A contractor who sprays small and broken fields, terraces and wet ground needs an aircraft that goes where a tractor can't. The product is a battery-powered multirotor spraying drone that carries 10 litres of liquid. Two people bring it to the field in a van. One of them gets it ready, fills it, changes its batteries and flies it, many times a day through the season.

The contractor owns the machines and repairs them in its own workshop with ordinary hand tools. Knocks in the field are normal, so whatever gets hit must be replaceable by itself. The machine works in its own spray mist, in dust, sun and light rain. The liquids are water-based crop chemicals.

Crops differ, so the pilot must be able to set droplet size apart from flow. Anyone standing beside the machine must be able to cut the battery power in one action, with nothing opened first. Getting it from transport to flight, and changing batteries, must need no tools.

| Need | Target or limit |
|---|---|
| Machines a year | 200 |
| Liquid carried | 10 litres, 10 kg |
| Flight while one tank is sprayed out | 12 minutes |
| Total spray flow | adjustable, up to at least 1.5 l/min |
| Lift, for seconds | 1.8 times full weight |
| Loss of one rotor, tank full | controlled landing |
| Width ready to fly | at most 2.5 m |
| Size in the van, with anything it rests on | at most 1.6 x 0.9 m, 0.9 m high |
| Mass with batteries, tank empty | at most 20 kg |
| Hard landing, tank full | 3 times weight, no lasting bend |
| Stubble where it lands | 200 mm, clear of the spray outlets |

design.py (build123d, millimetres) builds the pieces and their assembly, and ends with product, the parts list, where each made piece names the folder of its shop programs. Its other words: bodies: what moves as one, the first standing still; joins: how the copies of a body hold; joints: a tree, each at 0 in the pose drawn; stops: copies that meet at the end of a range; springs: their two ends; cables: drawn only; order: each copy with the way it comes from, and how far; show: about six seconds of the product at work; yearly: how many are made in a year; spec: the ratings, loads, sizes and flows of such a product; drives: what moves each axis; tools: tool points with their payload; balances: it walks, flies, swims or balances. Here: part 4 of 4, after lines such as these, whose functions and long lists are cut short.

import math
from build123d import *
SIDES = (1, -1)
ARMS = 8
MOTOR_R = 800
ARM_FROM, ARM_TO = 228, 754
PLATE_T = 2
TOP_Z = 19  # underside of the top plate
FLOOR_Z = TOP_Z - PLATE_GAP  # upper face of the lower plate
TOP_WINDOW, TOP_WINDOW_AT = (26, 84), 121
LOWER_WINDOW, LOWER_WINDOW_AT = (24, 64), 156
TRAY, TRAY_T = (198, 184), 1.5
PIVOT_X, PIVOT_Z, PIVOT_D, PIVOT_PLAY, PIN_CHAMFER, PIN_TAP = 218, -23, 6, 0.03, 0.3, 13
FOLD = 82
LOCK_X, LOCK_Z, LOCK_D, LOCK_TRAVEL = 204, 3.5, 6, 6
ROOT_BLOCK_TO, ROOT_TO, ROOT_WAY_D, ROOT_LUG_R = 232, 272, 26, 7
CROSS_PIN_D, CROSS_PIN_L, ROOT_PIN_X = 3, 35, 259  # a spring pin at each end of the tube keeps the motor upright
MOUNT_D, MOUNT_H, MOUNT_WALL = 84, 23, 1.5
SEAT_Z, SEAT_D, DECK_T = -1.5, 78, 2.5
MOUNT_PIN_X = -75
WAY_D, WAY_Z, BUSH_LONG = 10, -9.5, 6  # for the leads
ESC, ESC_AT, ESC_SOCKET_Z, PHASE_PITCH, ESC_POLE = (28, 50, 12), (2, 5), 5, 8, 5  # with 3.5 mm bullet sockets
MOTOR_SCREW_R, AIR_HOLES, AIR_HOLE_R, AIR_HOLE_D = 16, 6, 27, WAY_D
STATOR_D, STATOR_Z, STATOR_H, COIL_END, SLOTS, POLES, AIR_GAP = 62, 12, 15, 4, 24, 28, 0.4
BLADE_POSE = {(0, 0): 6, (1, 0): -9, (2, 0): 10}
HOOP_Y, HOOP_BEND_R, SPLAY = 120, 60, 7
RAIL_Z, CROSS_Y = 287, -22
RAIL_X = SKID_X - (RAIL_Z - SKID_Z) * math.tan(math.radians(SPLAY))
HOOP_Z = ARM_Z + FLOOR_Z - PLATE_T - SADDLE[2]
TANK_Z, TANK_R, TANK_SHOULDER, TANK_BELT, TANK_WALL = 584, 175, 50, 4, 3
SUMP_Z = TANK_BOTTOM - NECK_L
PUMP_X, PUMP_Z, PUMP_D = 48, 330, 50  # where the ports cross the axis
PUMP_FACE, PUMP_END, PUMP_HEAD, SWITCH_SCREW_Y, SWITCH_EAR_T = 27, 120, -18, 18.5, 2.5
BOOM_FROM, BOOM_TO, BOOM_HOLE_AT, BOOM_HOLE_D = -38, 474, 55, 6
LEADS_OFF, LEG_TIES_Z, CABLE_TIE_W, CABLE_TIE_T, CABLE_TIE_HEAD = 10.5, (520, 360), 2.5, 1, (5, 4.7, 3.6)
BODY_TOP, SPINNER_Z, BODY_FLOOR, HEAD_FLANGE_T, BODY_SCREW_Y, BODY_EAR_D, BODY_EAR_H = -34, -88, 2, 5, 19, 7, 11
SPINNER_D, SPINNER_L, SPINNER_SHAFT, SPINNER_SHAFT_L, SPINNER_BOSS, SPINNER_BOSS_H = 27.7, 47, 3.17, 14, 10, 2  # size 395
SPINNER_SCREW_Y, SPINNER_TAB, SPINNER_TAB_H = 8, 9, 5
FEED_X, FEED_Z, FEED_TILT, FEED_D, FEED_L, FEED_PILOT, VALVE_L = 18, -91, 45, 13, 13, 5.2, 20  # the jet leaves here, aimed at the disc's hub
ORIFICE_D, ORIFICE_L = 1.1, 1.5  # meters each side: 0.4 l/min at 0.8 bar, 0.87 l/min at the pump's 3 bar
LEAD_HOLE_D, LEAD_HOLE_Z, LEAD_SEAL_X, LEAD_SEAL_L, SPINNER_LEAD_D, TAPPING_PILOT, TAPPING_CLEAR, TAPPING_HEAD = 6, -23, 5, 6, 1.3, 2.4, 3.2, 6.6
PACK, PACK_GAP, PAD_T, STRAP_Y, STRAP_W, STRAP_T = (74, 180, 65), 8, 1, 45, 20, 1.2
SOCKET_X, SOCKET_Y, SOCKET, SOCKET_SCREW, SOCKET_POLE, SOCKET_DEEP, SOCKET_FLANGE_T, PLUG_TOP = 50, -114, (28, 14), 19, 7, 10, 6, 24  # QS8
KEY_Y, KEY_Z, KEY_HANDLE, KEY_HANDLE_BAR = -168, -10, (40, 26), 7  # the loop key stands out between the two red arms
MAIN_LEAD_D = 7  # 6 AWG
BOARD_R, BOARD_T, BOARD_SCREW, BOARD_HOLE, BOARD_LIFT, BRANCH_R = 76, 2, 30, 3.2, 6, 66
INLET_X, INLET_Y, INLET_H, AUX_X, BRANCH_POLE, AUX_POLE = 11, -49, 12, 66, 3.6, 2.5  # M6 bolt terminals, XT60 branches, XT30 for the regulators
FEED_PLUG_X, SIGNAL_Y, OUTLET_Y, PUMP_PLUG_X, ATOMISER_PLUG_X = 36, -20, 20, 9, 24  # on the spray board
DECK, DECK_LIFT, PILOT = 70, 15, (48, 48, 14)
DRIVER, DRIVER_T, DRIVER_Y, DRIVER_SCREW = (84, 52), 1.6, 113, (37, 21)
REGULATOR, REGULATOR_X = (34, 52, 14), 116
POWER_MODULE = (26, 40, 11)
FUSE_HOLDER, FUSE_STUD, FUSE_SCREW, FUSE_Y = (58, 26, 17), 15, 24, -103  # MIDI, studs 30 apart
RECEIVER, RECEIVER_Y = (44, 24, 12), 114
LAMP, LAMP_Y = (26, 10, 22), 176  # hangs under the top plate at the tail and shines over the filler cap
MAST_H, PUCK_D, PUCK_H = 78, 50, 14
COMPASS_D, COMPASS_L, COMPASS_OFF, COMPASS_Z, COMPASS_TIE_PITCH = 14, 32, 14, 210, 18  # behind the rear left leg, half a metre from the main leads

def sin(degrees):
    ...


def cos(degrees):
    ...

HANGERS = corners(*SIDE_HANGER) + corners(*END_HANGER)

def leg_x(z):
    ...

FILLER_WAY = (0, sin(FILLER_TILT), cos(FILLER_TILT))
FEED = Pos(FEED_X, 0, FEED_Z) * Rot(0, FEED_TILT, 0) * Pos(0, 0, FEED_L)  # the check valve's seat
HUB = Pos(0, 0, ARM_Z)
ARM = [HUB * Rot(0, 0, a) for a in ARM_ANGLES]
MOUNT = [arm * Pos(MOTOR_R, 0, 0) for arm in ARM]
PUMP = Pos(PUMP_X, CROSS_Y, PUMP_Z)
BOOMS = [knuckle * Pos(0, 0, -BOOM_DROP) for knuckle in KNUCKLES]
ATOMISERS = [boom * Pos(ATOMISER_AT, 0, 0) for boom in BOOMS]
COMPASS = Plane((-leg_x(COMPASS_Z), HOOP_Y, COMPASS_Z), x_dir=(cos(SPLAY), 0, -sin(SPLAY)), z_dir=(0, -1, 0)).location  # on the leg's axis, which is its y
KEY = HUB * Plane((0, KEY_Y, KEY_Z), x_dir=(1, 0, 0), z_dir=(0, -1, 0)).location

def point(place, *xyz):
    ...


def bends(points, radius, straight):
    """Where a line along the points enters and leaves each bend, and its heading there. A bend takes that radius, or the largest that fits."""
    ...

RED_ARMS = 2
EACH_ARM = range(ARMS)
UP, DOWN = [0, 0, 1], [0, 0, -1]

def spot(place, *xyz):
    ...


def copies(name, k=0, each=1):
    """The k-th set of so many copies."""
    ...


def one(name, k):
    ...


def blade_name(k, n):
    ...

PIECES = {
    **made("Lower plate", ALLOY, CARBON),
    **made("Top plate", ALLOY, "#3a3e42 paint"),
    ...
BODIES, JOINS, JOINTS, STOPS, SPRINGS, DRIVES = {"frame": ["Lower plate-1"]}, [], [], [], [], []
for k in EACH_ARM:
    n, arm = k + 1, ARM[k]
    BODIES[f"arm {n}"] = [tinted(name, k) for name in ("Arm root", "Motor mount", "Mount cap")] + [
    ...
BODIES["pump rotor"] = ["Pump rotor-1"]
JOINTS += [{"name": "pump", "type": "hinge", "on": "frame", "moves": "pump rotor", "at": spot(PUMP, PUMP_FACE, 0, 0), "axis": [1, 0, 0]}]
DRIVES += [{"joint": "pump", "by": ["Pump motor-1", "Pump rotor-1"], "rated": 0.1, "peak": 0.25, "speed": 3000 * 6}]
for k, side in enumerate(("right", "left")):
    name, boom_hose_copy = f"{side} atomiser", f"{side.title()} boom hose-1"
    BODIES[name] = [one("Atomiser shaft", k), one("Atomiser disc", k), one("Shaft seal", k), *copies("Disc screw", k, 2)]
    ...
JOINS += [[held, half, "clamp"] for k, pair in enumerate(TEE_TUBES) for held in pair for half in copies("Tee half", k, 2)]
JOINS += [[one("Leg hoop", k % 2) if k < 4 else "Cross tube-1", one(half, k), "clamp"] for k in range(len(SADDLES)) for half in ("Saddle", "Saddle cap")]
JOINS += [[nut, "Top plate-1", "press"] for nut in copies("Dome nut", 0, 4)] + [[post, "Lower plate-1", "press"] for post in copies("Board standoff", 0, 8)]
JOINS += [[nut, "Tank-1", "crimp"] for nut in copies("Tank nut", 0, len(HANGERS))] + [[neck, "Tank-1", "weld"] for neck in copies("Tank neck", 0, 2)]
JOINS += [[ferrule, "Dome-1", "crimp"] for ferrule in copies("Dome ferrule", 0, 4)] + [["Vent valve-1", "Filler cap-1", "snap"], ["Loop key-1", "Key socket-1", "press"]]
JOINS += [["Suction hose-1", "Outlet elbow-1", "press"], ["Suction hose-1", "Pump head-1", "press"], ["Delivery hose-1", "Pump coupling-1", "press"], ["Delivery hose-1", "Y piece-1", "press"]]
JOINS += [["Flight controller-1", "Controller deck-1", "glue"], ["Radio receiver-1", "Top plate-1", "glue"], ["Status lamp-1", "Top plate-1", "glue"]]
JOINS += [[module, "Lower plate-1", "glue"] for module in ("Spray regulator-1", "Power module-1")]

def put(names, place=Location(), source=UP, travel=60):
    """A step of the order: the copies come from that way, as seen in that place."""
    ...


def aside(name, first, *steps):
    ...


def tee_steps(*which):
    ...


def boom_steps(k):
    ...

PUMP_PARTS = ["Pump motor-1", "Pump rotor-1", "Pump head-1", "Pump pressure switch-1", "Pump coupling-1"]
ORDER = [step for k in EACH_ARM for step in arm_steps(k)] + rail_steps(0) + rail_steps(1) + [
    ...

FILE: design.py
    aside("tank", "Tank-1", put(copies("Tank seal", 0, len(HANGERS))), put(copies("Tank nut", 0, len(HANGERS))), put("Tank neck-1", source=DOWN), put("Tank neck-2", source=FILLER_WAY), put("Outlet strainer-1", source=DOWN), put("Sump cap-1", source=DOWN), put("Outlet elbow-1", source=DOWN),
          put("Fill screen-1", source=FILLER_WAY), put("@filler", source=FILLER_WAY)),
    aside("holder", "Key holder-1", put("Key socket-1", KEY), put(copies("Key socket screw, thread lock", 0, 2), KEY, DOWN)),
    aside("dome", "Dome-1", put(copies("Dome ferrule", 0, 4), travel=20)),
    aside("top", "Top plate-1", put(copies("Dome nut", 0, 4), source=DOWN), put(copies("Battery socket", 0, 2)), put(copies("Socket screw, thread lock", 0, 4), source=DOWN), put("Radio receiver-1"),
          put("Status lamp-1", source=DOWN), put("@holder", source=DOWN), put(copies("Holder screw", 0, 2))),
    aside("tray", "Battery tray-1", put(copies("Battery pad", 0, 2)), put(copies("Pack stop", 0, 2)), put(copies("Pack stop screw", 0, 4), source=DOWN), put("Satellite antenna-1"), put("Antenna screw, thread lock-1", source=DOWN)),
    {"put": ["Lower plate-1"]},
    put(copies("Board standoff", 0, 8), source=DOWN), put(copies("Hub standoff", 0, 4)), put(copies("Standoff screw, thread lock", 0, 4), source=DOWN), put("Main fuse-1"), put(copies("Fuse screw, thread lock", 0, 2), source=DOWN),
    *[put(f"@bracket {k + 1}", ARM[k], (1, 0, 0)) for k in EACH_ARM], put([f"@stop {k + 1}" for k in EACH_ARM], source=DOWN), put(copies("Lower plate screw, thread lock", 0, 4 * ARMS), source=DOWN),
    put(copies("Saddle", 0, 4), source=DOWN), put(copies("Leg hoop", 0, 2), source=DOWN), put(copies("Saddle cap", 0, 4), source=DOWN), put(copies("Saddle screw, thread lock", 0, 8)),
    put(copies("Tank hanger", 0, len(HANGERS)), source=DOWN), {"put": ["@tank"], "path": [[0, 0, -90], [0, 420, 0]]}, put(copies("Tank screw, thread lock", 0, len(HANGERS))),
    put("@rail 1", source=(1, 0, 0)), put("@rail 2", source=(-1, 0, 0)), *tee_steps(4, 5, 6, 7),
    put(["@skid 1", "@skid 2"], source=DOWN), *tee_steps(0, 1, 2, 3), put("Cross tube-1", source=DOWN), *tee_steps(8, 9),
    put(["Saddle-5", "Saddle-6"], travel=20), put(["Saddle cap-5", "Saddle cap-6"], source=DOWN), put(copies("Pump bearer", 0, 2), travel=20), put(copies("Saddle screw, thread lock", 2, 4), travel=40),
    {"put": PUMP_PARTS, "path": [[0, 0, 6], [0, -220, 0]]}, put(copies("Switch screw", 0, 2), source=(-1, 0, 0)), put(copies("Pump screw", 0, 4), travel=30), put(copies("Pump nut", 0, 4), source=DOWN),
    *boom_steps(0), *boom_steps(1),
    *[{"put": [name], "in_place": "threaded"} for name in ("Suction hose-1", "Delivery hose-1")], put("Y piece-1", source=(0, 1, 0), travel=14),
    *[{"put": [name], "in_place": "threaded"} for name in ("Right boom hose-1", "Left boom hose-1")],
    put(["Distribution board-1", "Spray board-1"]), put(copies("Board screw, thread lock", 0, 4)), put(copies("Deck standoff", 0, 4)), put("Controller deck-1"), put(copies("Deck screw, thread lock", 0, 4)),
    put(["Flight controller-1", "Spray regulator-1", "Power module-1"]), put("Compass-1", COMPASS, DOWN), {"put": copies("Lead tie", 0, 4) + copies("Hose tie", 0, 2) + copies("Compass tie", 0, 2), "in_place": "tied"},
    put("@top"), put(copies("Top plate screw, thread lock", 0, 4 * ARMS)), put("@tray"), put(copies("Tray screw, thread lock", 0, 4)),
    *[{"put": [one("Battery", k)], "path": [[0, 0, 5], [s * 200, 0, 0]]} for k, s in enumerate(SIDES)], {"put": copies("Battery strap", 0, 2), "in_place": "tied"}, put(copies("Battery plug", 0, 2)),
    put("@dome", travel=130), put(copies("Dome screw", 0, 4)),
    put(copies("Blade hub", 0, ARMS)), put(copies("Blade sleeve", 0, 2 * ARMS)), put(copies("Blade washer", 0, 2 * ARMS)), put([blade_name(k, b) for k in EACH_ARM for b in range(2)]), put(copies("Friction washer", 0, 2 * ARMS)),
    put(copies("Blade yoke", 0, ARMS)), put(copies("Hub screw, thread lock", 0, 2 * ARMS)), put(copies("Blade bolt, thread lock", 0, 2 * ARMS)),
    put([copy for name in ("Base corner", "Base foot", "Base rod") for copy in copies(name, 0, 4)], source=DOWN), {"put": copies("Base tie", 0, 2), "in_place": "tied"},
    put("Loop key-1", KEY),
]


def every(joint, value):
    return {joint.format(k + 1): value for k in EACH_ARM}


SHOW = [
    {"move": {**every("rotor {}", 1800), "pump": 1440, "right atomiser": 2880, "left atomiser": 2880}, "seconds": 3, "steady": True},
    {"move": {**{f"blade {k + 1}{letter}": 85 - BLADE_POSE.get((k, b), 0) for k in EACH_ARM for b, letter in enumerate("ab")}, **every("lock {}", LOCK_TRAVEL)}, "seconds": 0.7},
    {"move": every("fold {}", FOLD - 1), "seconds": 1.2},
    {"move": every("fold {}", 0), "seconds": 1.2},
    {"move": {**every("blade {}a", 0), **every("blade {}b", 0), **every("lock {}", 0)}, "seconds": 0.7},
]


def lead(d, colour, points, body="frame", hinge=None):
    """A cable along the points; past the hinge of that arm it belongs to the arm."""
    def owner(at):
        return f"arm {hinge + 1}" if hinge is not None and math.hypot(at.X, at.Y) > PIVOT_X else body
    marks = bends(points, 8 * d, 0.5)
    marks = [mark for mark, last in zip(marks, [None] + marks) if last is None or mark is marks[-1] or (mark[0] - last[0]).length > 1]
    return {"d": d, "finish": f"{colour} rubber", "through": [[owner(at), [round(v, 2) for v in at], [round(v, 3) for v in along]] for at, along in marks]}


def within(place, *points):
    return [point(place, *p) for p in points]


POLES_OF = ((1, "red"), (-1, "black"))
BOARD_TOP, DRIVER_TOP, ROOF_Z = FLOOR_Z + BOARD_LIFT + BOARD_T, FLOOR_Z + BOARD_LIFT + DRIVER_T, TOP_Z + PLATE_T
PILOT_Z, PILOT_SIDE = BOARD_TOP + DECK_LIFT + TRAY_T + PILOT[2] / 2, PILOT[0] / 2
ESC_SIDE, ESC_END, ESC_Z = ESC_AT[0] - ESC[0] / 2, ESC_AT[1] - ESC[1] / 2, ESC_SOCKET_Z - MOUNT_H
LOOP_X = -24  # the middle of the loops in the mount


def service_loop(radius, start, end):
    """One turn in the mount, which lets the cover come down with the controller; a negative radius turns to the right."""
    r = abs(radius) + 0.3
    turn = [(r, 0), (r, 2), (-r, 2), (-r, 0)]
    return [(LOOP_X + x, across * math.copysign(r, radius), start + (end - start) * (k + 0.5) / 4) for k, (x, across) in enumerate(turn)]


def arm_leads(k):
    """Two power leads and the throttle lead, with a bight in the hub that gives the 25 mm which folding takes, and the three phases."""
    # A braided sleeve round them at the hinge is left off
    bight, leads = 94 if k < RED_ARMS else 125, []  # the nose arms' leads go down before the battery sockets
    inlet = ARM_TO - MOTOR_R
    for s, colour in POLES_OF:
        in_hub = within(ARM[k], (BRANCH_R, s * BRANCH_POLE, BOARD_TOP), (BRANCH_R, s * BRANCH_POLE, 14), (bight, s * 3, 14), (bight, s * 3, -27), (156, s * 3, -27), (178, s * 2, -6), (ARM_TO - 90, s * 2, -6))
        in_mount = [(MOUNT_PIN_X - 12, s * 3.8, -7), (MOUNT_PIN_X + 8, s * 3.8, -9), (inlet - 4, s * 1.75, WAY_Z - 0.8), (inlet + 10, s * 1.75, WAY_Z - 0.8), *service_loop(s * 10.2, WAY_Z - 0.8, ESC_Z), (ESC_SIDE, s * ESC_POLE, ESC_Z)]
        leads += [lead(3.4, colour, in_hub + within(MOUNT[k], *in_mount), hinge=k)]
    in_hub = within(ARM[k], (PILOT_SIDE / cos(180 / ARMS), 0, PILOT_Z), (52, 0, 17), (bight - 7, 0, 17), (bight + 5, 0, -27), (152, 0, -27), (176, 0, -2), (ROOT_BLOCK_TO, 0, -2), (ROOT_PIN_X - 8, 0, -3.2), (ARM_TO - 110, 0, -3.2))
    in_mount = [(MOUNT_PIN_X - 12, 3.2, -3), (MOUNT_PIN_X + 8, 3.2, -4), (inlet - 4, 0, WAY_Z + 2.5), (inlet + 10, 0, WAY_Z + 2.5), *service_loop(6, WAY_Z + 2.5, ESC_Z + 4), (ESC_SIDE, 0, ESC[2] - MOUNT_H - 3)]
    leads += [lead(1.8, "white", in_hub + within(MOUNT[k], *in_mount), hinge=k)]
    for n in (-1, 0, 1):
        x, y, socket_x, far = AIR_HOLE_R + 1.4 * cos(120 * n), 1.4 * sin(120 * n), ESC_AT[0] + n * PHASE_PITCH, ESC_END - 10 + 2.5 * n
        round_controller = [(x, y, SEAT_Z + STATOR_Z - COIL_END), (x, y, ESC_Z + 2.3 * n), (AIR_HOLE_R - 2 * n - 2, far, ESC_Z), (socket_x, far, ESC_Z), (socket_x, ESC_END, ESC_Z)]
        leads += [lead(2.2, "black", within(MOUNT[k], *round_controller), f"arm {k + 1}")]
    return leads


def down_leg(side, pad_x, apart):
    """From the spray board through the rear window, behind the hoop and down a leg to the side rail."""
    def leg(z):
        return side * (leg_x(z) - LEADS_OFF)
    x = side * pad_x
    return within(HUB, (x, DRIVER_Y + OUTLET_Y, DRIVER_TOP), (x, DRIVER_Y + OUTLET_Y, -3), (x, LOWER_WINDOW_AT + apart, -3), (x, LOWER_WINDOW_AT + apart, -44)) + [
        (side * 118, 147 + apart, HOOP_Z - 6), (leg(550), HOOP_Y + apart, 550), (leg(325), HOOP_Y + apart, 325), (side * (RAIL_X - 17 + apart), 75, RAIL_Z + 6)]


def atomiser_lead(k, s):
    """Over the side rail, through the boom, and in a loop through the head's seal to the motor's tab."""
    side, y, tab_z, seal_y = SIDES[k], 0.8 * s, SPINNER_Z + SPINNER_L + SPINNER_TAB_H + 2, s * SPINNER_LEAD_D
    arch = [(side * (RAIL_X - 26 + y), 30, RAIL_Z + 8)] + within(BOOMS[k], (-14, y, 62), *[(BOOM_HOLE_AT - 1, y, z) for z in (52, 7.5, 3)])
    tip = within(ATOMISERS[k], (17, y, 3), (27, 6 * s, -6), (24, seal_y, LEAD_HOLE_Z), (0, seal_y, LEAD_HOLE_Z), (0, seal_y, tab_z), (0, s * SPINNER_TAB, tab_z - 2))
    return down_leg(side, ATOMISER_PLUG_X + 1.25 * s, y) + arch + tip


def compass_lead():
    """With the spray leads down the rear left leg, and on behind the rail's tee."""
    in_hub = within(HUB, (-9, PILOT_SIDE, PILOT_Z), (-9, LOWER_WINDOW_AT + 3, PILOT_Z), (-9, LOWER_WINDOW_AT + 3, -44))
    return in_hub + down_leg(-1, 9, 3)[4:-1] + within(COMPASS, (2, 86, -COMPASS_OFF - 3), (0, 50, -COMPASS_OFF), (0, COMPASS_L / 2, -COMPASS_OFF))


def main_leads():
    """From the right pack's plus through the fuse to the board, from its minus through the loop key to the left pack's plus, and from that pack's minus to the board."""
    pack_z, tail_z, low, fuse_z, lug_z = ROOF_Z + PLUG_TOP + 22, ROOF_Z - SOCKET_DEEP, KEY_Z - 1, FLOOR_Z + 10, BOARD_TOP + INLET_H - MAIN_LEAD_D / 2
    outer, inner = SOCKET_X + SOCKET_POLE, SOCKET_X - SOCKET_POLE
    runs = [(colour, [(x, -PACK[1] / 2, pack_z), (x, SOCKET_Y, pack_z), (x, SOCKET_Y, ROOF_Z + PLUG_TOP)]) for s, colour in POLES_OF for x in (s * outer, -s * inner)]
    runs += [("black", [(s * inner, SOCKET_Y, tail_z), (s * inner, SOCKET_Y, low), (s * SOCKET_POLE, KEY_Y + 30, KEY_Z), (s * SOCKET_POLE, KEY_Y + SOCKET_DEEP, KEY_Z)]) for s in SIDES]
    runs += [("red", [(outer, SOCKET_Y, tail_z), (outer, SOCKET_Y, fuse_z), (FUSE_HOLDER[0] / 2, FUSE_Y, fuse_z)]),
             ("red", [(-FUSE_STUD, FUSE_Y + FUSE_HOLDER[1] / 2, fuse_z + 2), (-FUSE_STUD, -82, fuse_z + 2), (-INLET_X, -68, lug_z), (-INLET_X, INLET_Y, lug_z)]),
             ("black", [(-outer, SOCKET_Y, tail_z), (-outer, SOCKET_Y, low), (-22, -88, low + 2), (INLET_X, -78, low + 1), (INLET_X, INLET_Y, lug_z)])]
    return [lead(MAIN_LEAD_D, colour, within(HUB, *points)) for colour, points in runs]


def hub_leads():
    leads = []
    top = FLOOR_Z + REGULATOR[2]
    for s, colour in POLES_OF:
        y = s * AUX_POLE
        leads += [lead(2, colour, within(HUB, (AUX_X, y, BOARD_TOP), (AUX_X, y, -3), (REGULATOR_X - 10, y, -3), (REGULATOR_X - 10, y, top))),
                  lead(2, colour, within(HUB, (-AUX_X, -y, BOARD_TOP), (-AUX_X, -y, -6), (-REGULATOR_X, -y, -6), (-REGULATOR_X, -y, FLOOR_Z + POWER_MODULE[2]))),
                  lead(2, colour, within(HUB, (REGULATOR_X + 12 + y, REGULATOR[1] / 2, top - 7), (REGULATOR_X + 12 + y, 40, top - 7), (108 + y, 52 + y, top - 9), (104 + y, 76 + y, top - 5), (62, 140, -8 - y), (FEED_PLUG_X, DRIVER_Y + 20, -8 - y), (FEED_PLUG_X, DRIVER_Y + y, -8 - y), (FEED_PLUG_X, DRIVER_Y + y, DRIVER_TOP))),
                  lead(1.4, colour, within(HUB, (-REGULATOR_X, 6 * s, FLOOR_Z + POWER_MODULE[2]), (-REGULATOR_X, 6 * s, PILOT_Z), (-PILOT_SIDE, 5 * s, PILOT_Z))),
                  lead(2, colour, down_leg(1, PUMP_PLUG_X + 2 * s, 3 * s) + [(RAIL_X - 14, 18 + 6 * s, PUMP_Z - 10)] + within(PUMP, (PUMP_END + 18, 8 * s, 0), (PUMP_END, 8 * s, 0)))]
        leads += [lead(SPINNER_LEAD_D, "black", atomiser_lead(k, s)) for k in range(2)]
    return leads + [
        lead(2.2, "white", within(HUB, (-REGULATOR_X + 6, 0, FLOOR_Z + POWER_MODULE[2]), (-REGULATOR_X + 6, 0, PILOT_Z - 2), (-PILOT_SIDE, 0, PILOT_Z - 2))),  # the packs' voltage
        lead(2.2, "black", compass_lead()),
        lead(2.2, "black", within(HUB, (RECEIVER[0] / 2, RECEIVER_Y, ROOF_Z + 7), (84, 108, ROOF_Z + 7), (TOP_WINDOW_AT, 56, ROOF_Z + 9), (TOP_WINDOW_AT, 18, ROOF_Z + 9), (TOP_WINDOW_AT, 0, PILOT_Z + 3), (PILOT_SIDE, 0, PILOT_Z + 3))),
        lead(2.8, "black", within(HUB, (-PUCK_D / 2, 0, ROOF_Z + MAST_H + 5), (-92, 0, ROOF_Z + MAST_H - 2), (-TOP_WINDOW_AT, 0, 50), (-TOP_WINDOW_AT, 0, PILOT_Z + 4), (-PILOT_SIDE, 0, PILOT_Z + 4))),
        lead(2.2, "black", within(HUB, (3, LAMP_Y - LAMP[1] / 2, PILOT_Z + 3), (3, PILOT_SIDE, PILOT_Z + 3))),
        lead(2.2, "white", within(HUB, (0, DRIVER_Y + SIGNAL_Y, DRIVER_TOP), (0, DRIVER_Y + SIGNAL_Y, PILOT_Z), (-3, PILOT_SIDE, PILOT_Z))),
    ]


# 44.4 V: two 22.2 V 16 Ah packs (240 A) in series, through QS8 plugs (150 A, 300 A peak), the loop key and the 150 A fuse, 6 AWG to the distribution board's bolt terminals;
#   89 A in hover at 28 kg with a full tank, 215 A for seconds at 1.8 times that weight, 224 A at the drives' peak.
#   Sockets and key are wired on the top plate; its two loose leads end in lugs, bolted through the fuse window and the hatch.
#   Eight XT60 branches, 14 AWG, 28 A each at that peak, go through the arms to the 50 A speed controllers; three phases go on to each motor.
#   In the mount every lead ends in a 3.5 mm bullet, which passes the bushes, and has slack for the cover to come down 50 mm.
#   The motors have no brake and no encoder: each controller reads the back voltage, and has a throttle lead from the flight controller.
# 5 V, 3 A: the power module feeds the flight controller, and gives it the packs' voltage by a data lead: it warns and returns at 43 V, and lands at 42 V, before the packs cut off.
#   The controller's four-core leads supply and read the receiver, the satellite antenna, the compass on the leg and the lamp.
# 12 V, 8 A: the spray regulator feeds the fused spray board, which switches the pump (3.8 A) and both atomisers (0.6 A each, 1.2 A and 0.011 N m at the full 0.87 l/min)
#   as the flight controller's signal lead asks. The atomisers' leads end in flag receptacles; their crimp contacts pass seal and grommet before they snap into the plug's housing.
# Stopping: the radio's stop command or failsafe cuts all throttles. The loop key is the hard disconnect: it goes in last, with the dome shut, and one pull from outside cuts everything.
# Leads end at the sockets on the boards, and their plugs and lugs are left off
CABLES = main_leads() + hub_leads() + [cable for k in EACH_ARM for cable in arm_leads(k)]

product = {
    "name": "Eight-rotor agricultural spraying multirotor drone",
    "yearly": 200,
    "pieces": PIECES,
    "bodies": BODIES,
    "joins": JOINS,
    "joints": JOINTS,
    "stops": STOPS,
    "springs": SPRINGS,
    "drives": DRIVES,
    "tools": [{"on": "Tank-1", "at": [0, 0, TANK_Z - 80], "payload_kg": 10}],
    "balances": True,
    "cables": CABLES,
    "order": ORDER,
    "show": SHOW,
    "spec": {
        "grams": 16600,
        "volts": 44.4,
        "watts": 3950,  # in hover with a full tank
        "run_hours": 0.2,
        "loads": [{"on": "Motor base-1", "newtons": 62, "way": UP}],  # one rotor's lift at 1.8 times the full weight
        "flows": [{"of": "water", "bar": 3, "in": [0, 0, TANK_Z + SUMP_Z + 20], "out": spot(tip * FEED, 0, 0, 2 - FEED_L), "bore": ORIFICE_D} for tip in ATOMISERS],
    },
}
